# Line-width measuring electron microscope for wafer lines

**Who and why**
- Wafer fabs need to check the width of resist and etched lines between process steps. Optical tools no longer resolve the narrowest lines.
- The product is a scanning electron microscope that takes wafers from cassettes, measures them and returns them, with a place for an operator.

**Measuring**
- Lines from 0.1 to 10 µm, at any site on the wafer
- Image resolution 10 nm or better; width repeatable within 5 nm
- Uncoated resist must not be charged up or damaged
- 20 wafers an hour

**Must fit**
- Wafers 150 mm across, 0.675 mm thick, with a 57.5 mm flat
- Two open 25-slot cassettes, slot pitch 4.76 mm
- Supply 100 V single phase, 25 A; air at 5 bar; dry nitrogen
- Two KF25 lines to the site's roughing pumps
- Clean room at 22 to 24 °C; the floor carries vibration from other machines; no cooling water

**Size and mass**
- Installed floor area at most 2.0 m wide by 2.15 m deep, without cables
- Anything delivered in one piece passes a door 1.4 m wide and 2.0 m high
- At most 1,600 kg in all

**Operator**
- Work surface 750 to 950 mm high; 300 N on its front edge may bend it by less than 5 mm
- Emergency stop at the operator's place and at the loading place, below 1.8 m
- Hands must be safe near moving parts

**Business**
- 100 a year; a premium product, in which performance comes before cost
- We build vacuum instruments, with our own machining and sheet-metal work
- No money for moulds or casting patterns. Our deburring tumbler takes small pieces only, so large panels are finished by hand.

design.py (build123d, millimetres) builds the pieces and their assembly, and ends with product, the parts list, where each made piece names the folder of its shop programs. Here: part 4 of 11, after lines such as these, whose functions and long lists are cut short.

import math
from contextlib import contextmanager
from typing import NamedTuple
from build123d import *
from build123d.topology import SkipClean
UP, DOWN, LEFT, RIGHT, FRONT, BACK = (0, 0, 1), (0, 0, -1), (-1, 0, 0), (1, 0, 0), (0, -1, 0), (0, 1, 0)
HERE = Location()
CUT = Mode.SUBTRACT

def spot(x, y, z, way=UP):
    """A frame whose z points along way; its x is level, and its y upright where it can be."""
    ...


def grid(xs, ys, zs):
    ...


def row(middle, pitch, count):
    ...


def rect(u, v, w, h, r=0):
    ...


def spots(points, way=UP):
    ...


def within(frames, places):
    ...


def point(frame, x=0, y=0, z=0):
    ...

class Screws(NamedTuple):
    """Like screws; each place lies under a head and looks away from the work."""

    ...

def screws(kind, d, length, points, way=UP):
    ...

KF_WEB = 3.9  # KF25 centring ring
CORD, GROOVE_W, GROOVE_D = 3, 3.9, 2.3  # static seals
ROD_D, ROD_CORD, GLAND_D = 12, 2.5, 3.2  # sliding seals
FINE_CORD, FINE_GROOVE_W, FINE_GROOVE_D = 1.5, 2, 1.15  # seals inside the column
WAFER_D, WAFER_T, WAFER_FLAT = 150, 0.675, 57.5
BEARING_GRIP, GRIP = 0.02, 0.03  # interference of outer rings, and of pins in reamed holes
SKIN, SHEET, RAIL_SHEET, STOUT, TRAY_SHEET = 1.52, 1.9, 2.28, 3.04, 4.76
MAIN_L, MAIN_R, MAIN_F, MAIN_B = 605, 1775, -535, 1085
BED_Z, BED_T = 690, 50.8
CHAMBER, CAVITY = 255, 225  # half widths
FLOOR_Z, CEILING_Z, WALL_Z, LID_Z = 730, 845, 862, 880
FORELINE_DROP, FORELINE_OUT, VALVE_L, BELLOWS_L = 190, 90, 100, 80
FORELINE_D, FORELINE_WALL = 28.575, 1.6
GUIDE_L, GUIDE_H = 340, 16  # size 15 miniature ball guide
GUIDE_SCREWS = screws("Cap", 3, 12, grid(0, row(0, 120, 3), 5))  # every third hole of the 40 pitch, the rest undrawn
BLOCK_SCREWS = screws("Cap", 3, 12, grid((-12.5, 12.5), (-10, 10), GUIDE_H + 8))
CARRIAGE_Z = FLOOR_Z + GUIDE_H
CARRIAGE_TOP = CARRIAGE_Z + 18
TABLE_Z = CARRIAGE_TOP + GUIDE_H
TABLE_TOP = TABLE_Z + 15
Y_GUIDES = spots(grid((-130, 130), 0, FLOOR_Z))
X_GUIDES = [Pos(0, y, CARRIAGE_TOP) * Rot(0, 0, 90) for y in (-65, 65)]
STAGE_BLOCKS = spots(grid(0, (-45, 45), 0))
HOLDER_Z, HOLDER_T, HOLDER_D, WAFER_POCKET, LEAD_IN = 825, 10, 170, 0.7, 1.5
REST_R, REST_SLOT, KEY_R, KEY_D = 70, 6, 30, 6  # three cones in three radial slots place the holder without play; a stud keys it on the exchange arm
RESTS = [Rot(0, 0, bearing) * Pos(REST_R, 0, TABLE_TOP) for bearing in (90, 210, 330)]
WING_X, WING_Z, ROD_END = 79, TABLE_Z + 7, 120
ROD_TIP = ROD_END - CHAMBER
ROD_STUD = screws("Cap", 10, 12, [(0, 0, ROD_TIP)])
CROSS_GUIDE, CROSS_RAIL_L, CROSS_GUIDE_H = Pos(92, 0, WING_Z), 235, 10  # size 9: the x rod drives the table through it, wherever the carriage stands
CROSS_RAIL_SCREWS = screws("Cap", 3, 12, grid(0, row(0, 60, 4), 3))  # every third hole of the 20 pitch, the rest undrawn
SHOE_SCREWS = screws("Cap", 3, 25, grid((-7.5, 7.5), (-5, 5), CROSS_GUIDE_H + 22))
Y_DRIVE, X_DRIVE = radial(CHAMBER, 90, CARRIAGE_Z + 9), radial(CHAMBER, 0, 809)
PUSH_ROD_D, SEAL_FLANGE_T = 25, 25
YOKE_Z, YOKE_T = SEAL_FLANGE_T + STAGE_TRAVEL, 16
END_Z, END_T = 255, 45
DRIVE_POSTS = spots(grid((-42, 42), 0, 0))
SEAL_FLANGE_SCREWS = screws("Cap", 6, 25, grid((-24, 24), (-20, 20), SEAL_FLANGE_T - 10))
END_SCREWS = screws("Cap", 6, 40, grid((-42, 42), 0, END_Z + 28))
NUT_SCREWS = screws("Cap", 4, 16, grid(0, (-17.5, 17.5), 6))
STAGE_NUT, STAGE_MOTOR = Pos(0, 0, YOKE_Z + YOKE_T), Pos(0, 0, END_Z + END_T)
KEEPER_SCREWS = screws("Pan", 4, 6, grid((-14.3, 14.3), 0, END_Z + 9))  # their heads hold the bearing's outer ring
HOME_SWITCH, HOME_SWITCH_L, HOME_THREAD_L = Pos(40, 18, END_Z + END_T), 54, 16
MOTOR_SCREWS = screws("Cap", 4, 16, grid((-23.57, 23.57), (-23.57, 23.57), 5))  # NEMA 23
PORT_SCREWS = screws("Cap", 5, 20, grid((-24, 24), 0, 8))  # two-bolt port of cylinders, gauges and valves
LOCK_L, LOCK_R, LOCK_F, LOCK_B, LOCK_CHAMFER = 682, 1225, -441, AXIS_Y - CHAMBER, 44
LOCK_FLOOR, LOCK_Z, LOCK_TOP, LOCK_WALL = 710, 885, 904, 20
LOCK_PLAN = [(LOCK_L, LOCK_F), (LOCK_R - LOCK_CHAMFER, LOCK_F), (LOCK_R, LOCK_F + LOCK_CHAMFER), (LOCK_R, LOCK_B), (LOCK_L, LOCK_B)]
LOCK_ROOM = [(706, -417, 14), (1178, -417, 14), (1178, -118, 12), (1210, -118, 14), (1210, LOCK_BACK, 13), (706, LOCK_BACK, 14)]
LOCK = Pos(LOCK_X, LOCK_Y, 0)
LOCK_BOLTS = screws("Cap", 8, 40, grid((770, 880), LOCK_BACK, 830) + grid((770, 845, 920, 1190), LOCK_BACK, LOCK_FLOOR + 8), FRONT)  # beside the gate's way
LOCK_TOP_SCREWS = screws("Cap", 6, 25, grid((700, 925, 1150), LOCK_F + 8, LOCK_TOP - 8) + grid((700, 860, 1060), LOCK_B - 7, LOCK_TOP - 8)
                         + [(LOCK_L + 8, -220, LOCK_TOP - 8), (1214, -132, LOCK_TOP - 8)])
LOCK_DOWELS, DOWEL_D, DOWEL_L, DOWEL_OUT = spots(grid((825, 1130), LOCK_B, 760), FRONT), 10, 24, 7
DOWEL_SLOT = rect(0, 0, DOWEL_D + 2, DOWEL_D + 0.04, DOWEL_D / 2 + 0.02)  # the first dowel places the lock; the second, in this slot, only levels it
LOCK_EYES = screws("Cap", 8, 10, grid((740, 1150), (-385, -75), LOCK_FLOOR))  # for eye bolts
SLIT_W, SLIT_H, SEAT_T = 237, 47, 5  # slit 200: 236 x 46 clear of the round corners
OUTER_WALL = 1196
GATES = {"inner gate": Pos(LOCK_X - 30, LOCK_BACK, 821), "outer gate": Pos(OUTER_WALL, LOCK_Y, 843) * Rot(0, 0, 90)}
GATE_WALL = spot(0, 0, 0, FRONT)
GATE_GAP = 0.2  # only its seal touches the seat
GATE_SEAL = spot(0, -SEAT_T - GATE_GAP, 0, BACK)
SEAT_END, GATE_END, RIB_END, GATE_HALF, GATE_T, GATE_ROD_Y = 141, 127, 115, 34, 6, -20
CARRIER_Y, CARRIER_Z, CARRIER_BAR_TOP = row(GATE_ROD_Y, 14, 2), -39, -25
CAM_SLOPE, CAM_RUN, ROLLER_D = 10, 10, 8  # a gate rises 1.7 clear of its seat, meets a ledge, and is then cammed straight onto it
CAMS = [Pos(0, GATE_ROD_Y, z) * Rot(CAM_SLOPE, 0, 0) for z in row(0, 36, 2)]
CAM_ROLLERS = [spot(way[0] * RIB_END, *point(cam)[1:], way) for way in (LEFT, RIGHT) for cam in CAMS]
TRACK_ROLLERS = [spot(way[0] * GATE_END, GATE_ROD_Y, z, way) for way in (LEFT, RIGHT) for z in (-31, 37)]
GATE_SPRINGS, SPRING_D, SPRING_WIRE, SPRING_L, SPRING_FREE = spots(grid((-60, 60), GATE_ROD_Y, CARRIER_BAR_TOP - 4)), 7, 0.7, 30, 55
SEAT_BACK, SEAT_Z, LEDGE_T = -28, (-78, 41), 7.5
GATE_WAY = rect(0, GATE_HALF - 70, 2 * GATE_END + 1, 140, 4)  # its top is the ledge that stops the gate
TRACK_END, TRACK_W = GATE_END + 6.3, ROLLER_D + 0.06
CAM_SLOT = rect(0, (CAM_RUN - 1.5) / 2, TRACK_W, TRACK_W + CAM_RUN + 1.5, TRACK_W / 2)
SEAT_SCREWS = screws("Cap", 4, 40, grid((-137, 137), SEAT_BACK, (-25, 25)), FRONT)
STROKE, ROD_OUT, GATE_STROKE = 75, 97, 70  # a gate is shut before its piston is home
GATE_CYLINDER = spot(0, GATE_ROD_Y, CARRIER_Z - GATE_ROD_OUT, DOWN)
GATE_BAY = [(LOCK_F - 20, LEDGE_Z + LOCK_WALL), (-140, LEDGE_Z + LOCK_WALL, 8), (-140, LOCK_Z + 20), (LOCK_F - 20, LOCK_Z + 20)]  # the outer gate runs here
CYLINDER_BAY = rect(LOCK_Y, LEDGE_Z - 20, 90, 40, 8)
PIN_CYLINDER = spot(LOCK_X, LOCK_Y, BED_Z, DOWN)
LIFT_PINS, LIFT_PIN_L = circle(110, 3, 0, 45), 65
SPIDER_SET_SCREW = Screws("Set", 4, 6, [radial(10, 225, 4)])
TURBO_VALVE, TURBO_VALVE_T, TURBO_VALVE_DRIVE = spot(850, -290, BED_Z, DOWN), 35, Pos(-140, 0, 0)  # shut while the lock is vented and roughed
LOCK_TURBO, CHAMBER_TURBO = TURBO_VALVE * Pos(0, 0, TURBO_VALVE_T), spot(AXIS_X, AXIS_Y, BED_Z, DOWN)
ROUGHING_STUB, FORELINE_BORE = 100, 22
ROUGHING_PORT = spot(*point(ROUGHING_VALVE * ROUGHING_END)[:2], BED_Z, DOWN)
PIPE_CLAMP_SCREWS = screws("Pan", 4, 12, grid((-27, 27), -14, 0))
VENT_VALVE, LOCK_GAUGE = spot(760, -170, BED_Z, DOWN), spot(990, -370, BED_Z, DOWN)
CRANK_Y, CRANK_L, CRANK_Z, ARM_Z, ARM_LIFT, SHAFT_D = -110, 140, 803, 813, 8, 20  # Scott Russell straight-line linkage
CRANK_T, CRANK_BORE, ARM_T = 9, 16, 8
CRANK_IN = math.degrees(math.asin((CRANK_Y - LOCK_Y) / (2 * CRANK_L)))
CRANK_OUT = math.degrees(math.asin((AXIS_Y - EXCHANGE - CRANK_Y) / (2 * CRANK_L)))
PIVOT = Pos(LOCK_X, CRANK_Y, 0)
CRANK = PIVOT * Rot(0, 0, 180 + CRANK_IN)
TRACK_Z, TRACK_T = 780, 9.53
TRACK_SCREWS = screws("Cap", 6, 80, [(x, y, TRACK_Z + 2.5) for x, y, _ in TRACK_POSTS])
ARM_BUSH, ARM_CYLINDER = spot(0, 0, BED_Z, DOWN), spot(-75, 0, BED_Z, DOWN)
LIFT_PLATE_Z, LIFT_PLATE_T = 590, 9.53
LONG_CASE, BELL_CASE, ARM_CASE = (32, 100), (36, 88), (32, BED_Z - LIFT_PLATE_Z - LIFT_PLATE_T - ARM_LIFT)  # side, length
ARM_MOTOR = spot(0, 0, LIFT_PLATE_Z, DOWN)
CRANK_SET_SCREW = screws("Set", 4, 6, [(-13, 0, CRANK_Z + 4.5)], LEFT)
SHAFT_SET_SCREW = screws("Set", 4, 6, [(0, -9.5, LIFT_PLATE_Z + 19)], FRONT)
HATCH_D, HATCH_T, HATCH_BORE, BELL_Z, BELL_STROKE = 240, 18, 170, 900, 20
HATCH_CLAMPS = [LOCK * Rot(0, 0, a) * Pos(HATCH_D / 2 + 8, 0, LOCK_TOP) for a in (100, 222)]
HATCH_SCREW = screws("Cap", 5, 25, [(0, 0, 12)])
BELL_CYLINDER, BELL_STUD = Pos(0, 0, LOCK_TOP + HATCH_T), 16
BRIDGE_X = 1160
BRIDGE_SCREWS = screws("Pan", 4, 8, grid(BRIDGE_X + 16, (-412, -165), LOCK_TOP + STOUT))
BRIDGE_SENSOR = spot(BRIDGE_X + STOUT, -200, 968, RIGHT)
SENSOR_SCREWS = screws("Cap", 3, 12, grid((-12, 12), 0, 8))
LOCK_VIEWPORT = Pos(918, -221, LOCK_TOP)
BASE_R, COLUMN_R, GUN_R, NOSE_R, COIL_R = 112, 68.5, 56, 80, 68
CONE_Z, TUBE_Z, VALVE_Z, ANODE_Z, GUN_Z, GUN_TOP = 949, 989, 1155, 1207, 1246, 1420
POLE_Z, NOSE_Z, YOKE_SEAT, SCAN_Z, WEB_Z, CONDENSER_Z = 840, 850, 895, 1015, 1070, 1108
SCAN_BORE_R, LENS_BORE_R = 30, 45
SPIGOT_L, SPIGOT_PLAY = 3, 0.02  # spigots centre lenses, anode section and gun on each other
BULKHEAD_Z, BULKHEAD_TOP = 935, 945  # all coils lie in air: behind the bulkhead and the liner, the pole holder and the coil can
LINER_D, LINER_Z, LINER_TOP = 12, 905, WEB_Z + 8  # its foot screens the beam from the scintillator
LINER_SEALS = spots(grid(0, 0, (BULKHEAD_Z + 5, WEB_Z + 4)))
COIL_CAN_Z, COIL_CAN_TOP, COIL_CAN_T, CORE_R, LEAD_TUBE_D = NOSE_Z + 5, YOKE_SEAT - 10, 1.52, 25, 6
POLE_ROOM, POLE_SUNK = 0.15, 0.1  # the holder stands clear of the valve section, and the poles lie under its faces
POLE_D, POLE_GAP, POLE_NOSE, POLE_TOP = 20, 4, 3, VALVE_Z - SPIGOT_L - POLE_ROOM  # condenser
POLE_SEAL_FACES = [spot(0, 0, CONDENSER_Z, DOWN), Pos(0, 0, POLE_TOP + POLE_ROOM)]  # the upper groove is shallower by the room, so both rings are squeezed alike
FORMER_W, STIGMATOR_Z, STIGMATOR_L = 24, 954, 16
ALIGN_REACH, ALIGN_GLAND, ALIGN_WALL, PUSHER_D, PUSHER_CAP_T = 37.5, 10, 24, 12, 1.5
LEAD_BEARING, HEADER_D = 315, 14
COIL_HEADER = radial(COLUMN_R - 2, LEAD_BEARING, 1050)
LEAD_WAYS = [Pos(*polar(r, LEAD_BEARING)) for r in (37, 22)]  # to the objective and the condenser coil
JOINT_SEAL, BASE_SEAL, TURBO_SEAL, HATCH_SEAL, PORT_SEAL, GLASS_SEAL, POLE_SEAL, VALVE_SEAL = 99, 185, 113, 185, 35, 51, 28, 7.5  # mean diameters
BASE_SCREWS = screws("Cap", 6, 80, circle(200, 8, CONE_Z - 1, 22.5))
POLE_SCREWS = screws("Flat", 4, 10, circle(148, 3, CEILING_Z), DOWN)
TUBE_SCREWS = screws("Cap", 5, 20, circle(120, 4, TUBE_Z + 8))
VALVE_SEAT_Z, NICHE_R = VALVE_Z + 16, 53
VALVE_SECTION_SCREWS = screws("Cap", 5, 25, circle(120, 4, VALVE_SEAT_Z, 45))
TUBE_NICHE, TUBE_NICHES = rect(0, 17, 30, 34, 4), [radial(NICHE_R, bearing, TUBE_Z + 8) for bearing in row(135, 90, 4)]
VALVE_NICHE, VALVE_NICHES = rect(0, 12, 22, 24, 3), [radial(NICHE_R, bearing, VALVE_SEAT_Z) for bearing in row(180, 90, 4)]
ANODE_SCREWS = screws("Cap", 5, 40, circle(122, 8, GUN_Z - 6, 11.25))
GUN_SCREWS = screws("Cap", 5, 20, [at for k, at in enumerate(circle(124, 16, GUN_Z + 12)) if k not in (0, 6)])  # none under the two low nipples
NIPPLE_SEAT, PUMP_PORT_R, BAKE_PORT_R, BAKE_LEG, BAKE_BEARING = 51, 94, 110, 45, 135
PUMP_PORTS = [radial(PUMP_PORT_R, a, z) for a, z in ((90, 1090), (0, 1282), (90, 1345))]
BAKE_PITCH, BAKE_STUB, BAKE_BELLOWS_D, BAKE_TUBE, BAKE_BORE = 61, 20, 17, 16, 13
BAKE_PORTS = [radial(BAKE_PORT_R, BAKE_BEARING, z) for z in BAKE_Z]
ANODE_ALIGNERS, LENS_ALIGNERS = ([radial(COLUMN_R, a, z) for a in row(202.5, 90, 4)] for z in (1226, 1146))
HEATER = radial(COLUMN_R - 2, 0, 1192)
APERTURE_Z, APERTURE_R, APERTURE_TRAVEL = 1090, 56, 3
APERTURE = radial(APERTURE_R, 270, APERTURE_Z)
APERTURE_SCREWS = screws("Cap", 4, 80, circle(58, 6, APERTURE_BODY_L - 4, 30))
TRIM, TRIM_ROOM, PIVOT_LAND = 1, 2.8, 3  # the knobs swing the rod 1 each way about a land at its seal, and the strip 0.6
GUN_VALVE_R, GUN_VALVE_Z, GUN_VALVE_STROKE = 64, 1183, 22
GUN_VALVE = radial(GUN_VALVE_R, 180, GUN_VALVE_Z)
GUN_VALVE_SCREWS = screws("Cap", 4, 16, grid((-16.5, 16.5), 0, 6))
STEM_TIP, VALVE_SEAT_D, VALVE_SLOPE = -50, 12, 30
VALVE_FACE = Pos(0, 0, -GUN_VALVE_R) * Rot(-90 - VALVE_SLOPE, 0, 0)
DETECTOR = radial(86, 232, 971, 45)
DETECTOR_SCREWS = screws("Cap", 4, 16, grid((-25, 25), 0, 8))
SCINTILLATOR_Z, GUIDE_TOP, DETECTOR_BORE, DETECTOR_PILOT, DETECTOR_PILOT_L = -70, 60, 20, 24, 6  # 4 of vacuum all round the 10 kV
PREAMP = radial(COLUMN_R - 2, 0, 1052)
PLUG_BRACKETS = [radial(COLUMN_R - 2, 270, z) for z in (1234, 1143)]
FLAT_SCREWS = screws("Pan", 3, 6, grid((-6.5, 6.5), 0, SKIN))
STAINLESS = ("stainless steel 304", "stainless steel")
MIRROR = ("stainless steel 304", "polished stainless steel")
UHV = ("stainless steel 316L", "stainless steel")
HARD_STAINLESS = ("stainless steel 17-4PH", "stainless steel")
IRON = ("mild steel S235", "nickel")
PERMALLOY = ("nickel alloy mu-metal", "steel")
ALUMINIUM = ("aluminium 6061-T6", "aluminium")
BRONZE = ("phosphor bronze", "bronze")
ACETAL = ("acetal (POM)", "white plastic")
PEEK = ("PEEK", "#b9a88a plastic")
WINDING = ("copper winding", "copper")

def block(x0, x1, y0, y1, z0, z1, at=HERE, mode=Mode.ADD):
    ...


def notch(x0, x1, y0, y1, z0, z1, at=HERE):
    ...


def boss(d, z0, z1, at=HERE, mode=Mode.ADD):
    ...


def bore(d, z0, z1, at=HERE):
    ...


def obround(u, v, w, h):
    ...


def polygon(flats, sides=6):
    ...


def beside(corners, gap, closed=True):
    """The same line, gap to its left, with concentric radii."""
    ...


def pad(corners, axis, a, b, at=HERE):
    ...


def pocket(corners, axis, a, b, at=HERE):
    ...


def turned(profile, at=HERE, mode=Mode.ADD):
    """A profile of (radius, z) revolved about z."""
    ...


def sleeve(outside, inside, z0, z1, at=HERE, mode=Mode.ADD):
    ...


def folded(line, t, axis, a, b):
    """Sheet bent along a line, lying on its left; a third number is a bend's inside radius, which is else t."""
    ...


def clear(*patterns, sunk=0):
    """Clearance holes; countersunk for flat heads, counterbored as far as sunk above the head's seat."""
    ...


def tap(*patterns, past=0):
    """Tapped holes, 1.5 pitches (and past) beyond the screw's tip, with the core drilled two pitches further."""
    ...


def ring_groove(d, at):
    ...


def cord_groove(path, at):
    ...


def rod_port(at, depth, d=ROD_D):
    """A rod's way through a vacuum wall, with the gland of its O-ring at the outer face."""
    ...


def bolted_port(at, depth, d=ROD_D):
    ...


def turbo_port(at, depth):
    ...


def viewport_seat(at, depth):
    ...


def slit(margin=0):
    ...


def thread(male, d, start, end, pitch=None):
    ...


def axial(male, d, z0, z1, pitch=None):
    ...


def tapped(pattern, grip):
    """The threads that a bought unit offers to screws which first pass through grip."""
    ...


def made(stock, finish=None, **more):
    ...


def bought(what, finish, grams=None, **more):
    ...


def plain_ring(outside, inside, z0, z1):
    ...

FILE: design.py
@made(UHV)
def make_foreline_bellows():  # hydroformed with a wall of 0.15, drawn as the room that its folds take
    return plain_ring(28, 21, 0, BELLOWS_L)


def foreline_length(turbo):
    return MAIN_B + 8 - turbo.position.Y - FORELINE_OUT - VALVE_L - 2 * KF_WEB - BELLOWS_L - 40


@made(STAINLESS)
def make_lock_foreline():
    return plain_ring(FORELINE_D, FORELINE_D - 2 * FORELINE_WALL, 0, foreline_length(LOCK_TURBO))


@made(STAINLESS)
def make_chamber_foreline():
    return plain_ring(FORELINE_D, FORELINE_D - 2 * FORELINE_WALL, 0, foreline_length(CHAMBER_TURBO))


@made(ACETAL)
def make_pipe_saddle():
    with BuildPart() as p:
        block(-34, 34, -26, -0.2, -STOUT - 10, -STOUT)
        bore(FORELINE_D, -STOUT - 10, -STOUT)
        tap(PIPE_CLAMP_SCREWS, past=3)
    return p.part


# ---------------------------------------------------------------- stage

BALL_GUIDE = "miniature ball guide, size 15, rail 340 with two blocks, stainless, vacuum grease"


@bought(BALL_GUIDE, "steel", 320)
def make_guide_rail():
    with BuildPart() as p:
        block(-7.5, 7.5, -GUIDE_L / 2, GUIDE_L / 2, 0, 9.5)
        notch(6.3, 7.5, -GUIDE_L / 2, GUIDE_L / 2, 5.5, 8, [HERE, Rot(0, 0, 180)])
        clear(GUIDE_SCREWS, sunk=5)
    return p.part


@bought(BALL_GUIDE, "steel", 70, threads=tapped(BLOCK_SCREWS, 8))
def make_guide_block():
    with BuildPart() as p:
        block(-16, 16, -21.5, 21.5, 4, GUIDE_H)
        notch(-7.54, 7.54, -21.5, 21.5, 4, 9.54)
        block(6.34, 7.6, -21.5, 21.5, 5.54, 7.96, [HERE, Rot(0, 0, 180)])
        tap(BLOCK_SCREWS)
    return p.part

@made(ALUMINIUM, threads=[thread(False, 10, (0, ROD_END, CARRIAGE_Z + 9), (0, ROD_END - 16, CARRIAGE_Z + 9))])
def make_stage_carriage():
    with BuildPart() as p:
        pad([(-175, -80, 6), (175, -80, 6), (175, 80, 6), (20, 80, 10), (20, ROD_END), (-20, ROD_END), (-20, 80, 10), (-175, 80, 6)], "Z", CARRIAGE_Z, CARRIAGE_TOP)
        pocket(rect(0, 0, 180, 80, 15), "Z", CARRIAGE_Z, CARRIAGE_TOP)  # opens the way to the pump
        clear(BLOCK_SCREWS.at(within(Y_GUIDES, STAGE_BLOCKS)), sunk=10)
        tap(GUIDE_SCREWS.at(X_GUIDES), ROD_STUD.at(Y_DRIVE))
    return p.part


@made(ALUMINIUM)
def make_stage_table():
    half = [(-85, 85, 6), (WING_X, 85, 6), (WING_X, 118, 4), (104, 118, 4)]
    with BuildPart() as p:
        pad([(x, -y, r) for x, y, r in half] + half[::-1], "Z", TABLE_Z, TABLE_TOP)
        notch(WING_X - 6, 104, -118, 118, WING_Z, TABLE_TOP)
        bore(6, TABLE_Z - TABLE_TOP, 0, RESTS)
        clear(BLOCK_SCREWS.at(within(X_GUIDES, STAGE_BLOCKS)), sunk=7)
        tap(CROSS_RAIL_SCREWS.at(CROSS_GUIDE))
    return p.part


CROSS_BALL_GUIDE = "miniature ball guide, size 9, rail 235 with one preloaded block, stainless, vacuum grease"


@bought(CROSS_BALL_GUIDE, "steel", 90)
def make_cross_rail():
    with BuildPart() as p:
        block(-4.5, 4.5, -CROSS_RAIL_L / 2, CROSS_RAIL_L / 2, 0, 6.5)
        notch(3.7, 4.5, -CROSS_RAIL_L / 2, CROSS_RAIL_L / 2, 3.8, 5.4, [HERE, Rot(0, 0, 180)])
        clear(CROSS_RAIL_SCREWS, sunk=4)
    return p.part


@bought(CROSS_BALL_GUIDE, "steel", 16, threads=tapped(SHOE_SCREWS, 22))
def make_cross_block():
    with BuildPart() as p:
        block(-10, 10, -14.5, 14.5, 2, CROSS_GUIDE_H)
        notch(-4.54, 4.54, -14.5, 14.5, 2, 6.54)
        block(3.74, 4.6, -14.5, 14.5, 3.84, 5.36, [HERE, Rot(0, 0, 180)])
        tap(SHOE_SCREWS)
    return p.part


@made(STAINLESS)
def make_holder_rest():
    top, r = HOLDER_Z - TABLE_TOP, REST_SLOT / 2
    with BuildPart() as p:
        turned([(0, -10), (2.6, -10), (3 + GRIP / 2, -9), (3 + GRIP / 2, 0), (r + 2.5, 0), (r + 2.5, top - 3.5), (r - 2, top + 2.8), (0, top + 2.8)])
    return p.part


@made(ALUMINIUM)
def make_wafer_holder():
    wall, floor, rim = (WAFER_D + 0.8) / 2, HOLDER_T - WAFER_POCKET, HOLDER_T + LEAD_IN  # wafer pocket 150
    with BuildPart() as p:
        turned([(0, 0), (HOLDER_D / 2, 0), (HOLDER_D / 2, rim), (wall + LEAD_IN, rim), (wall, HOLDER_T), (wall, floor), (0, floor)])
        bore(16.2, 0, 3.5)  # takes the exchange arm's spigot
        pocket(obround(0, 0, 10, REST_SLOT), "Z", 0, 3.5, within(Pos(0, 0, -TABLE_TOP), RESTS))
        pocket(obround(-KEY_R, 0, 9, KEY_D + 0.1), "Z", 0, 3.5, Rot(0, 0, CRANK_OUT))
        bore(7, 0, HOLDER_T, within(Rot(0, 0, CRANK_IN + CRANK_OUT), spots(LIFT_PINS)))  # the arm turns it on the way in
    return p.part


@bought("silicon wafer 150 mm", "#59607a plastic", 27, material="silicon", prop=True)
def make_wafer():
    flat = math.sqrt(WAFER_D**2 - WAFER_FLAT**2) / 2
    with BuildPart() as p:
        boss(WAFER_D, 0, WAFER_T)
        notch(-WAFER_D, WAFER_D, -WAFER_D, -flat, 0, WAFER_T)
    return p.part


@made(STAINLESS, threads=axial(True, 10, ROD_TIP, ROD_TIP - 12))
def make_push_rod():
    r, end = PUSH_ROD_D / 2, YOKE_Z + YOKE_T
    with BuildPart() as p:
        turned([(0, ROD_TIP - 12), (4, ROD_TIP - 12), (5, ROD_TIP - 11), (5, ROD_TIP), (r - 1, ROD_TIP), (r - 0.02, ROD_TIP + 3),
                (r - 0.02, YOKE_Z - 1), (r + 0.02, YOKE_Z), (r + 0.02, end), (0, end)])
        bore(12, -98, end)
        bore(19.5, end - 30, end)
    return p.part


@made(STAINLESS, threads=axial(False, 10, ROD_TIP, ROD_TIP - 14))
def make_rod_shoe():
    with BuildPart() as p:
        block(-12, 12, -12, 12, WING_X - CHAMBER, ROD_TIP)
        clear(SHOE_SCREWS.at(CROSS_GUIDE).seen_from(X_DRIVE), sunk=2)
        tap(ROD_STUD)
    return p.part


@made(BRONZE)
def make_seal_flange():
    with BuildPart() as p:
        pad(rect(0, 0, 110, 58, 5), "Z", 0, SEAL_FLANGE_T)
        bore(PUSH_ROD_D, 0, SEAL_FLANGE_T)
        bore(PUSH_ROD_D + 4, 0, GLAND_D)
        bore(12, 8, SEAL_FLANGE_T, DRIVE_POSTS)
        clear(SEAL_FLANGE_SCREWS, sunk=10)
    return p.part


@made(STAINLESS)
def make_drive_post():
    with BuildPart() as p:
        turned([(0, 8), (5.6, 8), (6 + GRIP / 2, 9), (6 + GRIP / 2, SEAL_FLANGE_T - 1), (5.98, SEAL_FLANGE_T), (5.98, END_Z), (0, END_Z)])
        tap(END_SCREWS.seen_from(DRIVE_POSTS[0]))
    return p.part


@made(BRONZE)
def make_drive_yoke():
    with BuildPart() as p:
        pad(rect(0, 0, 108, 48, 10), "Z", YOKE_Z, YOKE_Z + YOKE_T)
        bore(PUSH_ROD_D, YOKE_Z, YOKE_Z + YOKE_T)
        bore(12, YOKE_Z, YOKE_Z + YOKE_T, DRIVE_POSTS)
        tap(NUT_SCREWS.at(STAGE_NUT), past=6)
    return p.part


@made(ALUMINIUM, threads=[thread(False, 8, point(HOME_SWITCH), point(HOME_SWITCH, z=-HOME_THREAD_L), 1)])
def make_drive_end_block():
    with BuildPart() as p:
        pad(rect(0, 0, 110, 58, 5), "Z", END_Z, END_Z + END_T)
        bore(18, END_Z, END_Z + 2)  # the shoulder takes the air's pull on the rod
        bore(22 - BEARING_GRIP, END_Z + 2, END_Z + 9)
        bore(38.2, END_Z + 9, END_Z + END_T)
        pocket(rect(0, END_Z + 26, 22, 26, 5), "Y", 0, 29)  # reaches the coupling
        bore(8, -HOME_THREAD_L, 0, HOME_SWITCH)
        bore(9, -END_T, -HOME_THREAD_L, HOME_SWITCH)
        clear(END_SCREWS, sunk=17)
        tap(MOTOR_SCREWS.at(STAGE_MOTOR))
        tap(KEEPER_SCREWS, past=3)
    return p.part


@bought("inductive home switch M8 x 1, 2 mm on all metals, with lock nut and lead, 24 V 10 mA", "nickel", 25, threads=axial(True, 8, 0, -HOME_SWITCH_L, 1))
def make_home_switch():
    with BuildPart() as p:
        boss(8, -HOME_SWITCH_L, 12)
        pad(polygon(13), "Z", 0, 4)
    return p.part


@bought("BEARING 608", "steel")
def make_screw_bearing_outer():
    return plain_ring(22, 13, 0, 7)


@bought("BEARING 608", "steel")
def make_screw_bearing_inner():
    return plain_ring(12.5, 8, 0, 7)


@bought("shim ring 8 x 12 x 1", "steel", 0.5, material="steel")
def make_bearing_shim():  # the coupling bears on the inner ring only
    return plain_ring(12, 8.1, 0, 1)


STAGE_SCREW = "ground ball screw 10 x 4 with preloaded flange nut"


@bought(STAGE_SCREW, "steel", 160)
def make_stage_screw():
    with BuildPart() as p:
        boss(10, 8, END_Z + 2)
        boss(8.008, END_Z + 2, END_Z + 9)  # m5
        boss(8, END_Z + 9, END_Z + 23)
    return p.part


def ball_nut():
    with BuildPart() as p:
        boss(44, 0, 6)
        boss(19, -28, 0)
        bore(10.1, -28, 6)
        clear(NUT_SCREWS)
    return p.part


@bought(STAGE_SCREW, "steel", 110)
def make_stage_nut():
    return ball_nut()


@bought("slit clamp coupling 8 x 8, 20 x 26", "aluminium", 18)
def make_coupling():
    with BuildPart() as p:
        sleeve(20, 8, 0, 26)
        sleeve(20, 14, 0, 0.6, spots(grid(0, 0, row(12.7, 2.5, 3))), CUT)
    return p.part


def motor_case(length, tail):
    """A NEMA 23 case behind its flange at z = 0, with an encoder or brake of length tail."""
    with BuildPart() as p:
        pad(rect(0, 0, 57, 57, 4), "Z", 0, length)
        notch(18.5, 30, 18.5, 30, 5, length, [Rot(0, 0, a) for a in (0, 90, 180, 270)])
        boss(38.1, -1.6, 0)
        boss(42, length, length + tail)
        bore(8.1, -1.6, 30)
        clear(MOTOR_SCREWS)
    return p.part


def motor_shaft(out, flat=True):
    with BuildPart() as p:
        boss(8, -out, 29.9)
        if flat:
            notch(-4, 4, 3.5, 4, -out, 14 - out)
    return p.part


STAGE_SERVO = "servo motor 24 V 100 W, 0.45 N m, with encoder and brake"


@bought(STAGE_SERVO, "black paint", 1280)
def make_stage_motor():
    return motor_case(76, 35)


@bought(STAGE_SERVO, "steel", 20)
def make_stage_motor_shaft():
    return motor_shaft(20, flat=False)


# ---------------------------------------------------------------- load lock


@made(IRON)
def make_lock_body():
    floor, outer = LOCK_FLOOR - BED_Z, GATES["outer gate"] * GATE_CYLINDER
    with BuildPart() as p:
        pad(LOCK_PLAN, "Z", BED_Z, LOCK_Z)
        pocket(LOCK_ROOM, "Z", LOCK_FLOOR, LOCK_Z)
        cord_groove(beside(LOCK_ROOM, -5), Pos(0, 0, LOCK_Z))
        pocket(GATE_BAY, "X", OUTER_WALL, LOCK_R)
        pocket(CYLINDER_BAY, "X", OUTER_WALL - 1, LOCK_R)
        pocket(slit(), "Z", -LOCK_WALL - 1, 0, within(list(GATES.values()), GATE_WALL))
        bolted_port([outer, GATES["inner gate"] * GATE_CYLINDER, PIN_CYLINDER, VENT_VALVE, LOCK_GAUGE], floor)
        bolted_port(PIVOT * ARM_BUSH, floor, SHAFT_D)
        turbo_port(TURBO_VALVE, floor)
        bore(FORELINE_BORE, -floor, 0, ROUGHING_PORT)
        clear(LOCK_BOLTS)
        bore(DOWEL_D, 0, LOCK_WALL, LOCK_DOWELS[0])
        pocket(DOWEL_SLOT, "Z", 0, LOCK_WALL, LOCK_DOWELS[1])
        tap(SEAT_SCREWS.at(GATES["inner gate"]), past=8)
        tap(LOCK_TOP_SCREWS, LOCK_EYES, SEAT_SCREWS.at(GATES["outer gate"]), TRACK_SCREWS.at(PIVOT), PORT_SCREWS.at([PIVOT * ARM_CYLINDER, ROUGHING_PORT]))
    return p.part


@made(MIRROR)
def make_lock_top():
    with BuildPart() as p:
        pad(LOCK_PLAN, "Z", LOCK_Z, LOCK_TOP)
        bore(HATCH_BORE, LOCK_Z, LOCK_TOP, LOCK)
        ring_groove(HATCH_SEAL, LOCK * Pos(0, 0, LOCK_TOP))
        viewport_seat(LOCK_VIEWPORT, LOCK_TOP - LOCK_Z)
        clear(LOCK_TOP_SCREWS, sunk=8)
        tap(HATCH_SCREW.at(HATCH_CLAMPS), BRIDGE_SCREWS)
    return p.part


@made(STAINLESS)
def make_lock_hatch():
    r, top = HATCH_D / 2, LOCK_TOP + HATCH_T
    with BuildPart() as p:
        turned([(0, LOCK_TOP - 3), (HATCH_BORE / 2 - 0.2, LOCK_TOP - 3), (HATCH_BORE / 2 - 0.2, LOCK_TOP), (r, LOCK_TOP), (r, LOCK_TOP + 6),
                (r - 4, LOCK_TOP + 6), (r - 4, top - 1), (r - 5, top), (0, top)])
        bolted_port(BELL_CYLINDER, HATCH_T + 3)
    return p.part


@made(STAINLESS)
def make_hatch_clamp():
    with BuildPart() as p:
        pad([(-7.5, 0), (8, 0), (8, 12), (-11.5, 12), (-11.5, 6), (-7.5, 6)], "Y", -8, 8)
        clear(HATCH_SCREW)
    return p.part


@made(PEEK)
def make_centring_bell():  # centres the wafer on the raised pins
    r = WAFER_D / 2
    with BuildPart() as p:
        turned([(4, -BELL_STUD), (r - 1, -BELL_STUD), (r + 0.3, -28), (r + 4, -34), (r + 7, -34), (r + 7, -7), (12, -7), (12, 0), (4, 0)])
    return p.part


@made(MIRROR)
def make_sensor_bridge():
    with BuildPart() as p:
        folded([(BRIDGE_X - 20, 1000), (BRIDGE_X, 1000), (BRIDGE_X, LOCK_TOP), (BRIDGE_X + 45, LOCK_TOP)], STOUT, "Y", -435, -148)
        pocket([(-388, LOCK_TOP), (-184, LOCK_TOP), (-184, 948, 4), (-388, 948, 4)], "X", BRIDGE_X - 1, LOCK_R)
        pocket([(1184, -436), (1206, -436), (1206, -414)], "Z", LOCK_TOP, LOCK_TOP + STOUT)
        clear(BRIDGE_SCREWS)
        tap(SENSOR_SCREWS.at(BRIDGE_SENSOR))
    return p.part


@bought("laser wafer sensor, class 1, 24 V 1 W", "black plastic", 30)
def make_wafer_sensor():
    with BuildPart() as p:
        pad(rect(0, 0, 34, 22, 2), "Z", 0, 12)
        boss(9, 12, 14)
        clear(SENSOR_SCREWS, sunk=4)
    return p.part


@made(HARD_STAINLESS)
def make_gate_seat():
    with BuildPart() as p:
        block(-SEAT_END, SEAT_END, SEAT_BACK, 0, *SEAT_Z)
        pocket(GATE_WAY, "Z", SEAT_T, -SEAT_BACK, GATE_WALL)
        pocket(GATE_WAY, "Z", SEAT_T + LEDGE_T, -SEAT_BACK, Pos(0, 0, 20) * GATE_WALL)
        pocket(rect(0, GATE_ROD_Y, 2 * TRACK_END, TRACK_W), "Z", *SEAT_Z)
        notch(-SEAT_END, -GATE_END, SEAT_BACK, GATE_ROD_Y, -10, 10)  # the exchange arm swings through here
        pocket(slit(), "Z", 0, SEAT_T, GATE_WALL)
        cord_groove(slit(5), spot(0, 0, 0, BACK))
        clear(SEAT_SCREWS)
    return p.part


def roller_studs(places):
    return Screws("Cap", 4, 8, places)


@made(ALUMINIUM)
def make_gate():  # the cams lay its bonded seal on the seat with 1000 N, and the air adds 1400 N
    with BuildPart() as p:
        pad(rect(0, 0, 2 * GATE_END, 2 * GATE_HALF, 5), "Y", -SEAT_T - GATE_T, -SEAT_T - GATE_GAP)
        block(-RIB_END, RIB_END, CARRIER_Y[0], -SEAT_T - GATE_T, CARRIER_BAR_TOP + 2, GATE_HALF)
        cord_groove(slit(5), GATE_SEAL)
        bore(SPRING_D + 2.5, 0, SPRING_L, GATE_SPRINGS)
        tap(roller_studs(CAM_ROLLERS))
    return p.part


@made(HARD_STAINLESS)
def make_gate_carrier():
    cheek, top = RIB_END + 0.3, SEAT_Z[1]
    half = [(GATE_END, CARRIER_Z, 3), (GATE_END, top, 0), (cheek, top, 0), (cheek, CARRIER_BAR_TOP, 2)]
    with BuildPart() as p:
        pad(half + [(-x, z, r) for x, z, r in half[::-1]], "Y", *CARRIER_Y)
        pocket(CAM_SLOT, "X", -GATE_END, GATE_END, CAMS)
        bore(SPRING_D + 0.5, 0, 4, GATE_SPRINGS)
        tap(roller_studs(TRACK_ROLLERS), past=3)
        tap(screws("Cap", 8, 8, [(0, GATE_ROD_Y, CARRIER_Z)], DOWN))
    return p.part


@bought("stud cam follower 8 x 5, M4, stainless, vacuum grease, 900 N", "steel", 3, threads=axial(True, 4, 0, -8))
def make_cam_roller():  # its ring is drawn in one with its stud
    with BuildPart() as p:
        boss(4, -8, 0)
        boss(6, 0, 6)
        boss(ROLLER_D, 0.5, 5.5)
        pocket(polygon(2), "Z", 4, 6)
    return p.part


@made(STAINLESS)
def make_gate_spring():
    return plain_ring(SPRING_D, SPRING_D - 2 * SPRING_WIRE, 0, SPRING_L)


@bought(f"ISO2338 {DOWEL_D}x{DOWEL_L}", "stainless steel")
def make_lock_dowel():
    with BuildPart() as p:
        boss(DOWEL_D, 0, DOWEL_L)
        chamfer(p.edges().filter_by(GeomType.CIRCLE), 1)
    return p.part


def air_ports(side, length):
    return spots(grid(0, side / 2 + 12, (20, round(0.7 * length))), BACK)


def cylinder_case(side, length, rod_way=(0, -5)):
    """A compact air cylinder on a two-bolt flange at z = 0, with switch grooves and two push-in fittings."""
    with BuildPart() as p:
        pad(rect(0, 0, side, side, 4), "Z", 8, length)
        notch(-1.5, 1.5, side / 2 - 2.5, side / 2, 8, length, [Rot(0, 0, a) * Pos(x, 0, 0) for a in (90, 180, 270) for x in (-6, 6)])
        pad(rect(0, 0, 62, side, 4), "Z", 0, 8)
        boss(9, -12, 0, air_ports(side, length))
        bore(ROD_D + 0.1, rod_way[0], length + rod_way[1])
        clear(PORT_SCREWS)
    return p.part


def piston_rod(length, stud=8):
    """From its shoulder at z = 0 back into the cylinder, with an M8 stud."""
    with BuildPart() as p:
        boss(ROD_D, 0, length)
        boss(8, -stud, 0)
    return p.part


STUD = axial(True, 8, 0, -8)
LONG_CYLINDER = "air cylinder 25 x 75, non-rotating rod, with reed switches"
BELL_ACTUATOR = "air cylinder 25 x 20 with reed switches"
LIFT_ACTUATOR = "air cylinder 25 x 8, non-rotating rod, rear flange, with reed switches"


@bought(LONG_CYLINDER, "aluminium", 290)
def make_long_cylinder():
    return cylinder_case(*LONG_CASE)


@bought(LONG_CYLINDER, "chrome", 120, threads=STUD)
def make_long_cylinder_rod():
    return piston_rod(ROD_OUT - STROKE + 95)


@bought(BELL_ACTUATOR, "aluminium", 260)
def make_bell_cylinder():
    return cylinder_case(*BELL_CASE)


@bought(BELL_ACTUATOR, "chrome", 95, threads=axial(True, 8, 0, -BELL_STUD))
def make_bell_cylinder_rod():
    return piston_rod(LOCK_TOP + HATCH_T - BELL_Z + 83, BELL_STUD)


@bought(LIFT_ACTUATOR, "aluminium", 220)
def make_arm_cylinder():
    return cylinder_case(*ARM_CASE, (20, 0))


@bought(LIFT_ACTUATOR, "chrome", 60, threads=STUD)
def make_arm_cylinder_rod():
    return piston_rod(60)


@made(ALUMINIUM)
def make_pin_spider():
    with BuildPart() as p:
        boss(30, 0, 8)
        pad(obround(28, 0, 68, 12), "Z", 0, 8, [Rot(0, 0, math.degrees(math.atan2(y, x))) for x, y, _ in LIFT_PINS])
        fillet([e for e in p.edges().filter_by(Axis.Z) if abs(math.hypot(e.center().X, e.center().Y) - 15) < 0.01 and abs(e.center().Y) > 0.01], 5)
        bore(8, 0, 8)
        bore(4, 0, 8, spots(LIFT_PINS))
        tap(SPIDER_SET_SCREW)
    return p.part


@made(STAINLESS)
def make_lift_pin():
    with BuildPart() as p:
        turned([(0, 0), (1.7, 0), (2 + GRIP / 2, 1), (2 + GRIP / 2, LIFT_PIN_L, 1.5), (0, LIFT_PIN_L)])
    return p.part


# ---------------------------------------------------------------- exchange arm


@made(BRONZE)
def make_arm_bush():
    with BuildPart() as p:
        boss(60, 0, 8)
        boss(34, 8, 60)
        bore(SHAFT_D, 0, 60)
        clear(PORT_SCREWS)
    return p.part


@made(STAINLESS)
def make_arm_shaft():
    r, seat, foot, top = SHAFT_D / 2 - 0.02, (CRANK_BORE + GRIP) / 2, LIFT_PLATE_Z + 12, CRANK_Z + CRANK_T
    with BuildPart() as p:
        turned([(0, foot), (r - 1, foot), (r, foot + 2), (r, CRANK_Z), (seat, CRANK_Z), (seat, top - 0.5), (seat - 0.5, top), (0, top)])
        bore(8, foot, foot + 16)
        notch(-10, 1 - CRANK_BORE / 2, -6, 6, CRANK_Z + 1, top - 1, PIVOT.inverse() * CRANK)  # flat for the crank's set screw
        tap(SHAFT_SET_SCREW, past=-1)
    return p.part


@made(STAINLESS)
def make_exchange_crank():
    with BuildPart() as p:
        pad(obround(CRANK_L / 2, 0, CRANK_L + 32, 32), "Z", CRANK_Z, CRANK_Z + CRANK_T)
        bore(CRANK_BORE, CRANK_Z, CRANK_Z + CRANK_T)
        bore(18, CRANK_Z, CRANK_Z + 2, Pos(CRANK_L, 0, 0))
        bore(22 - BEARING_GRIP, CRANK_Z + 2, CRANK_Z + CRANK_T, Pos(CRANK_L, 0, 0))
        tap(CRANK_SET_SCREW)
    return p.part


ELBOW_RING = "crossed roller bearing 10 x 22 x 7, vacuum grease"


@bought(ELBOW_RING, "steel", 9)
def make_elbow_bearing_outer():
    return plain_ring(22, 15.1, 0, 7)


@bought(ELBOW_RING, "steel", 5)
def make_elbow_bearing_inner():
    return plain_ring(15, 10, 0, 7)


@made(STAINLESS)
def make_elbow_pin():
    with BuildPart() as p:
        turned([(0, -8), (4.6, -8), (5.01, -7.5), (5.01, -1), (7, -1), (7, 0), (5.02, 0), (5.02, ARM_T - 0.5), (4.6, ARM_T), (0, ARM_T)])
    return p.part


@made(STAINLESS)
def make_exchange_arm():
    with BuildPart() as p:
        pad([(-CRANK_L - 10, -10, 10), (CRANK_L - 40, -10, 20), (CRANK_L - 15, -20, 10), (CRANK_L + 20, -20, 20),
             (CRANK_L + 20, 20, 20), (CRANK_L - 15, 20, 10), (CRANK_L - 40, 10, 20), (-CRANK_L - 10, 10, 10)], "Z", 0, ARM_T)
        for r, x in ((8, CRANK_L), (KEY_D / 2, CRANK_L - KEY_R)):
            turned([(0, ARM_T), (r, ARM_T), (r, ARM_T + 1.5), (r - 1.5, ARM_T + 3), (0, ARM_T + 3)], Pos(x, 0, 0))
        bore(10, 0, ARM_T)
        bore(8, 0, ARM_T, Pos(-CRANK_L, 0, 0))
    return p.part


@made(STAINLESS)
def make_tail_pin():
    with BuildPart() as p:
        turned([(0, -42), (3.5, -42), (3.98, -41), (3.98, -1), (4.02, 0), (4.02, ARM_T), (0, ARM_T)])
    return p.part


@made(BRONZE)
def make_tail_track():
    near = 2 * CRANK_L * math.cos(math.radians(CRANK_OUT))
    with BuildPart() as p:
        pad(rect(-190, 0, 254, 28, 5), "Z", TRACK_Z, TRACK_Z + TRACK_T)
        pocket(obround(-CRANK_L - near / 2, 0, 2 * CRANK_L - near + 10, 8.05), "Z", TRACK_Z, TRACK_Z + TRACK_T)
        clear(TRACK_SCREWS, sunk=8)
    return p.part


@made(ALUMINIUM)
def make_track_post():
    return plain_ring(19.05, 6.6, 0, TRACK_Z - LOCK_FLOOR)


@made(ALUMINIUM)
def make_arm_lift_plate():
    with BuildPart() as p:
        pad(rect(-30, 0, 124, 60, 6), "Z", LIFT_PLATE_Z, LIFT_PLATE_Z + LIFT_PLATE_T)
        bore(38.2, -LIFT_PLATE_T, 0, ARM_MOTOR)
        bore(8, 0, BED_Z - LIFT_PLATE_Z, ARM_CYLINDER)
        tap(MOTOR_SCREWS.at(ARM_MOTOR))
    return p.part


ARM_STEPPER = "stepper motor with planetary gearbox 20:1 and encoder, 24 V 2 A, 3 N m"


@bought(ARM_STEPPER, "black paint", 990)
def make_arm_motor():
    return motor_case(85, 15)


@bought(ARM_STEPPER, "steel", 22)
def make_arm_motor_shaft():
    return motor_shaft(26)


# ---------------------------------------------------------------- column: lenses and gun


@made(IRON)
def make_objective_body():
    r = LINER_D / 2
    with BuildPart() as p:
        turned([(COIL_R, NOSE_Z), (NOSE_R, NOSE_Z), (NOSE_R, LID_Z), (BASE_R, LID_Z), (BASE_R, CONE_Z), (BASE_R - TUBE_Z + CONE_Z, TUBE_Z),
                (SCAN_BORE_R, TUBE_Z), (SCAN_BORE_R, BULKHEAD_TOP), (r + 1, BULKHEAD_TOP), (r, BULKHEAD_TOP - 1), (r, BULKHEAD_Z), (SCAN_BORE_R, BULKHEAD_Z),
                (SCAN_BORE_R, YOKE_SEAT), (COIL_R, YOKE_SEAT)])
        notch(-40, 40, -21, 21, 0, 10, DETECTOR)
        bore(POLE_SEAL + GROOVE_W, -GROOVE_D, 0, DETECTOR)
        bore(DETECTOR_PILOT, -DETECTOR_PILOT_L - 0.5, 0, DETECTOR)
        bore(DETECTOR_BORE, -92, 0, DETECTOR)
        bore(LEAD_TUBE_D + 0.8, YOKE_SEAT, TUBE_Z, LEAD_WAYS[0])
        bore(LEAD_TUBE_D + 2 * FINE_GROOVE_D, YOKE_SEAT, YOKE_SEAT + FINE_GROOVE_W, LEAD_WAYS[0])
        clear(BASE_SCREWS, sunk=25)
        tap(POLE_SCREWS, TUBE_SCREWS, DETECTOR_SCREWS.at(DETECTOR))
    return p.part


@made(PERMALLOY)
def make_inner_pole():
    with BuildPart() as p:
        turned([(4, POLE_Z + 8), (8, POLE_Z + 8), (CORE_R, NOSE_Z + 10), (CORE_R, COIL_CAN_TOP), (COIL_R + 0.045, COIL_CAN_TOP), (COIL_R + 0.045, YOKE_SEAT - 1),
                (COIL_R - 1, YOKE_SEAT), (12, YOKE_SEAT), (12, NOSE_Z + 14), (7, POLE_Z + 16), (4, POLE_Z + 16)])
        bore(LEAD_TUBE_D + 0.4, COIL_CAN_TOP, YOKE_SEAT, LEAD_WAYS[0])
    return p.part


@made(UHV)
def make_coil_can():
    inner, outer, t = CORE_R - 0.03, COIL_R - 1, COIL_CAN_T
    with BuildPart() as p:
        sleeve(2 * outer, 2 * inner, COIL_CAN_Z, COIL_CAN_TOP)
        sleeve(2 * (outer - t), 2 * (CORE_R + t), COIL_CAN_Z + t, COIL_CAN_TOP, mode=CUT)
    return p.part


@made(UHV)
def make_coil_can_lid():
    t = COIL_CAN_T
    with BuildPart() as p:
        sleeve(2 * (COIL_R - 1 - t) - 0.1, 2 * (CORE_R + t) + 0.1, COIL_CAN_TOP - t, COIL_CAN_TOP)
        bore(LEAD_TUBE_D + 0.1, COIL_CAN_TOP - t, COIL_CAN_TOP, LEAD_WAYS[0])
    return p.part


@made(UHV)
def make_lead_tube():  # lets the leads out of the can, and the air in
    return plain_ring(LEAD_TUBE_D, LEAD_TUBE_D - 1.6, COIL_CAN_TOP - COIL_CAN_T, YOKE_SEAT + 10)


@made(WINDING)
def make_objective_coil():
    return plain_ring(2 * COIL_R - 6, 2 * CORE_R + 4, COIL_CAN_Z + COIL_CAN_T, COIL_CAN_TOP - 2)


@made(PERMALLOY)
def make_outer_pole():
    with BuildPart() as p:
        turned([(5, POLE_Z), (14, POLE_Z), (40, CEILING_Z), (NOSE_R - 0.5, CEILING_Z), (NOSE_R - 0.5, NOSE_Z), (COIL_R - SPIGOT_PLAY, NOSE_Z),
                (COIL_R - SPIGOT_PLAY, NOSE_Z + SPIGOT_L), (40, NOSE_Z + SPIGOT_L), (12, POLE_Z + 3), (5, POLE_Z + 3)])
        clear(POLE_SCREWS)
    return p.part


def nipple_seat(ports, reach, outside, way, depth):
    bore(outside, NIPPLE_SEAT - reach, 0, ports)
    bore(way, NIPPLE_SEAT - reach - depth, 0, ports)


def bracket_flat(at):
    notch(-20, 20, -11.5, 11.5, 0, 3, at)
    tap(FLAT_SCREWS.at(at))


def aligner_threads(places):
    return [thread(False, 6, point(place, z=-ALIGN_GLAND), point(place, z=-ALIGN_WALL)) for place in places]


def aligner_ports(places):
    bore(8, -ALIGN_GLAND, 0, places)
    bore(6, -ALIGN_WALL - 2, 0, places)

@made(IRON, threads=aligner_threads(LENS_ALIGNERS))
def make_condenser_body():
    with BuildPart() as p:
        turned([(SCAN_BORE_R - 3, TUBE_Z - SPIGOT_L), (SCAN_BORE_R - SPIGOT_PLAY, TUBE_Z - SPIGOT_L), (SCAN_BORE_R - SPIGOT_PLAY, TUBE_Z),
                (72, TUBE_Z), (72, TUBE_Z + 15), (COLUMN_R, TUBE_Z + 16),
                (COLUMN_R, VALVE_Z), (LENS_BORE_R, VALVE_Z), (LENS_BORE_R, CONDENSER_Z), (5, CONDENSER_Z), (5, LINER_TOP), (LINER_D / 2, LINER_TOP),
                (LINER_D / 2, WEB_Z + 1), (LINER_D / 2 + 1, WEB_Z), (SCAN_BORE_R - 3, WEB_Z)])
        pocket(TUBE_NICHE, "Z", 0, 25, TUBE_NICHES)
        bore(72.5, 0, 20, APERTURE)
        bore(ROD_D + 4, -GLAND_D, 0, APERTURE)
        bore(ROD_D + TRIM, -APERTURE_R - 10, 0, APERTURE)
        nipple_seat(PUMP_PORTS[0], PUMP_PORT_R, 38.1, 20, NIPPLE_SEAT)
        bracket_flat([PREAMP, PLUG_BRACKETS[1]])
        aligner_ports(LENS_ALIGNERS)
        bore(HEADER_D + 6, 0, 3, COIL_HEADER)
        bore(HEADER_D + 0.1, SCAN_BORE_R - COLUMN_R - 5, 0, COIL_HEADER)
        bore(LEAD_TUBE_D + 0.8, TUBE_Z, COIL_HEADER.position.Z, LEAD_WAYS[0])
        bore(4.5, WEB_Z, CONDENSER_Z, LEAD_WAYS[1])
        clear(TUBE_SCREWS)
        tap(VALVE_SECTION_SCREWS, APERTURE_SCREWS.at(APERTURE))
    return p.part


@made(UHV)
def make_liner_tube():
    with BuildPart() as p:
        sleeve(LINER_D - 0.04, 8, LINER_Z, LINER_TOP)
        sleeve(LINER_D, LINER_D - 2 * FINE_GROOVE_D, -FINE_GROOVE_W / 2, FINE_GROOVE_W / 2, LINER_SEALS, CUT)
    return p.part


@made(PEEK)
def make_scan_former():  # square for the scan coils, eight-sided for the stigmator's
    foot, shoulder = row(STIGMATOR_Z, STIGMATOR_L, 2)
    with BuildPart() as p:
        pad(polygon(FORMER_W, 8), "Z", foot, shoulder)
        pad(rect(0, 0, FORMER_W, FORMER_W), "Z", shoulder, WEB_Z)
        bore(LINER_D + 0.1, foot, WEB_Z)
    return p.part


@made(WINDING)
def make_stigmator_coil():  # every second one is in series, wound against its neighbours: two quadrupoles, 45 degrees apart
    with BuildPart() as p:
        pad(rect(0, 0, 9, 14, 4), "Z", 0, 3)
        pocket(rect(0, 0, 4, 9, 1.5), "Z", 0, 3)
    return p.part


@made(WINDING)
def make_scan_coil():
    with BuildPart() as p:
        pad(rect(0, 0, 21, 44, 8), "Z", 0, 5)
        pocket(rect(0, 0, 9, 32, 2), "Z", 0, 5)
    return p.part


@made(UHV)
def make_pole_holder():  # seals the pole gap, and slides 1 each way on its two rings between the alignment screws
    r, head, (low, high) = POLE_D / 2, COLUMN_R - ALIGN_REACH, row((CONDENSER_Z + POLE_TOP) / 2, POLE_GAP + 2 * POLE_NOSE, 2)
    with BuildPart() as p:
        turned([(r, CONDENSER_Z), (18, CONDENSER_Z), (18, POLE_TOP - 9), (head, POLE_TOP - 9), (head, POLE_TOP), (r, POLE_TOP),
                (r, high), (r - 1, high), (r - 1, low), (r, low)])
        ring_groove(POLE_SEAL, POLE_SEAL_FACES)
    return p.part


@made(PERMALLOY)
def make_condenser_pole():
    r, length = (POLE_D + GRIP) / 2, (POLE_TOP - CONDENSER_Z - POLE_GAP) / 2
    with BuildPart() as p:
        turned([(2.5, POLE_SUNK), (r, POLE_SUNK), (r, length - POLE_NOSE), (r - 1.5, length - POLE_NOSE), (6, length), (2.5, length)])
    return p.part


@made(WINDING)
def make_condenser_coil():
    return plain_ring(2 * LENS_BORE_R - 1, 39, CONDENSER_Z, CONDENSER_Z + 33)


@made(IRON)
def make_valve_section():
    spigot, top, r = LENS_BORE_R - SPIGOT_PLAY, ANODE_Z + SPIGOT_L, VALVE_SEAT_D / 2
    with BuildPart() as p:
        turned([(3, VALVE_Z - SPIGOT_L), (spigot, VALVE_Z - SPIGOT_L), (spigot, VALVE_Z), (COLUMN_R - 0.8, VALVE_Z), (COLUMN_R, VALVE_Z + 0.8),
                (COLUMN_R, ANODE_Z - 0.8), (COLUMN_R - 0.8, ANODE_Z), (spigot, ANODE_Z), (spigot, top), (r + 2, top), (r + 2, ANODE_Z), (r, ANODE_Z),
                (r, GUN_VALVE_Z), (3, GUN_VALVE_Z)])
        ring_groove(JOINT_SEAL, Pos(0, 0, ANODE_Z))
        bore(44.5, 0, 6, GUN_VALVE)
        rod_port(GUN_VALVE, GUN_VALVE_STROKE - STEM_TIP + 3)
        bore(23, 0, 3, HEATER)
        pocket(VALVE_NICHE, "Z", 0, 25, VALVE_NICHES)
        clear(VALVE_SECTION_SCREWS, sunk=ANODE_Z - VALVE_SEAT_Z)
        tap(ANODE_SCREWS, GUN_VALVE_SCREWS.at(GUN_VALVE), Screws("Cap", 10, 25, [HEATER]))
    return p.part


@made(UHV)
def make_valve_seat():  # its narrow hole, 0.05 l/s, parts the all-metal gun from the rubber seals below
    r, top = VALVE_SEAT_D / 2 - 0.02, ANODE_Z + SPIGOT_L
    with BuildPart() as p:
        turned([(0.75, GUN_VALVE_Z - 4), (r, GUN_VALVE_Z - 4), (r, ANODE_Z), (r + 2, ANODE_Z), (r + 2, top), (2, top), (2, GUN_VALVE_Z + 6), (0.75, GUN_VALVE_Z + 6)])
        notch(-9, 9, -12, 12, -9, 0, GUN_VALVE * VALVE_FACE)
    return p.part


@bought("silver-plated Inconel C-ring face seal 96 x 2.9, 60 N/mm, bakeable", "steel", 6, material="nickel alloy 625")
def make_metal_seal():  # as squeezed
    with BuildPart() as p:
        turned(obround(JOINT_SEAL / 2, -GROOVE_D / 2, CORD, GROOVE_D))
    return p.part


@made(UHV)
def make_anode_section():
    r = LENS_BORE_R + 2 * SPIGOT_PLAY
    with BuildPart() as p:
        turned([(r, ANODE_Z), (COLUMN_R - 0.8, ANODE_Z), (COLUMN_R, ANODE_Z + 0.8), (COLUMN_R, GUN_Z - 0.8), (COLUMN_R - 0.8, GUN_Z), (r, GUN_Z)])
        ring_groove(JOINT_SEAL, Pos(0, 0, GUN_Z))
        nipple_seat(BAKE_PORTS[0], BAKE_PORT_R, BAKE_TUBE + 0.05, BAKE_BORE, 11)
        bracket_flat(PLUG_BRACKETS[0])
        bore(PUSHER_D, -ALIGN_WALL - 2, 0, ANODE_ALIGNERS)
        clear(ANODE_SCREWS, sunk=6)
        tap(GUN_SCREWS)
    return p.part


@made(UHV)
def make_anode():
    r = COLUMN_R - ALIGN_REACH - PUSHER_CAP_T
    with BuildPart() as p:
        turned([(6, 0), (r, 0), (r, 24), (18, 24), (18, 59, 6), (1, 59), (1, 55), (6, 55)])
        bore(8, -18, 18, spot(0, 0, 36, BACK))  # pumps its bore
    return p.part


@bought("weldable push feedthrough for an M6 screw, with closed edge-welded bellows, travel 3", "stainless steel", 16, material=UHV[0], threads=aligner_threads([HERE]))
def make_anode_pusher():  # keeps an alignment screw out of the gun's vacuum
    with BuildPart() as p:
        boss(PUSHER_D - 0.04, -ALIGN_WALL, -0.5)
        boss(PUSHER_D - 1, -ALIGN_REACH - PUSHER_CAP_T, -ALIGN_WALL)
        bore(6, -ALIGN_REACH, 0)
        aligner_ports(HERE)
    return p.part


@made(STAINLESS, threads=axial(True, 6, 1 - ALIGN_GLAND, -ALIGN_WALL))
def make_alignment_screw():
    land = 3 - ALIGN_GLAND
    with BuildPart() as p:
        turned([(0, -ALIGN_REACH), (1.7, -ALIGN_REACH), (2.2, 0.5 - ALIGN_REACH), (2.2, -ALIGN_WALL), (3, 1 - ALIGN_WALL), (3, land), (3.97, land), (3.97, 4),
                (7.9, 4), (7.9, 29), (7, 30), (0, 30)])
        bore(3, -8, 8, spot(0, 0, 10, BACK))  # for a tommy bar
    return p.part
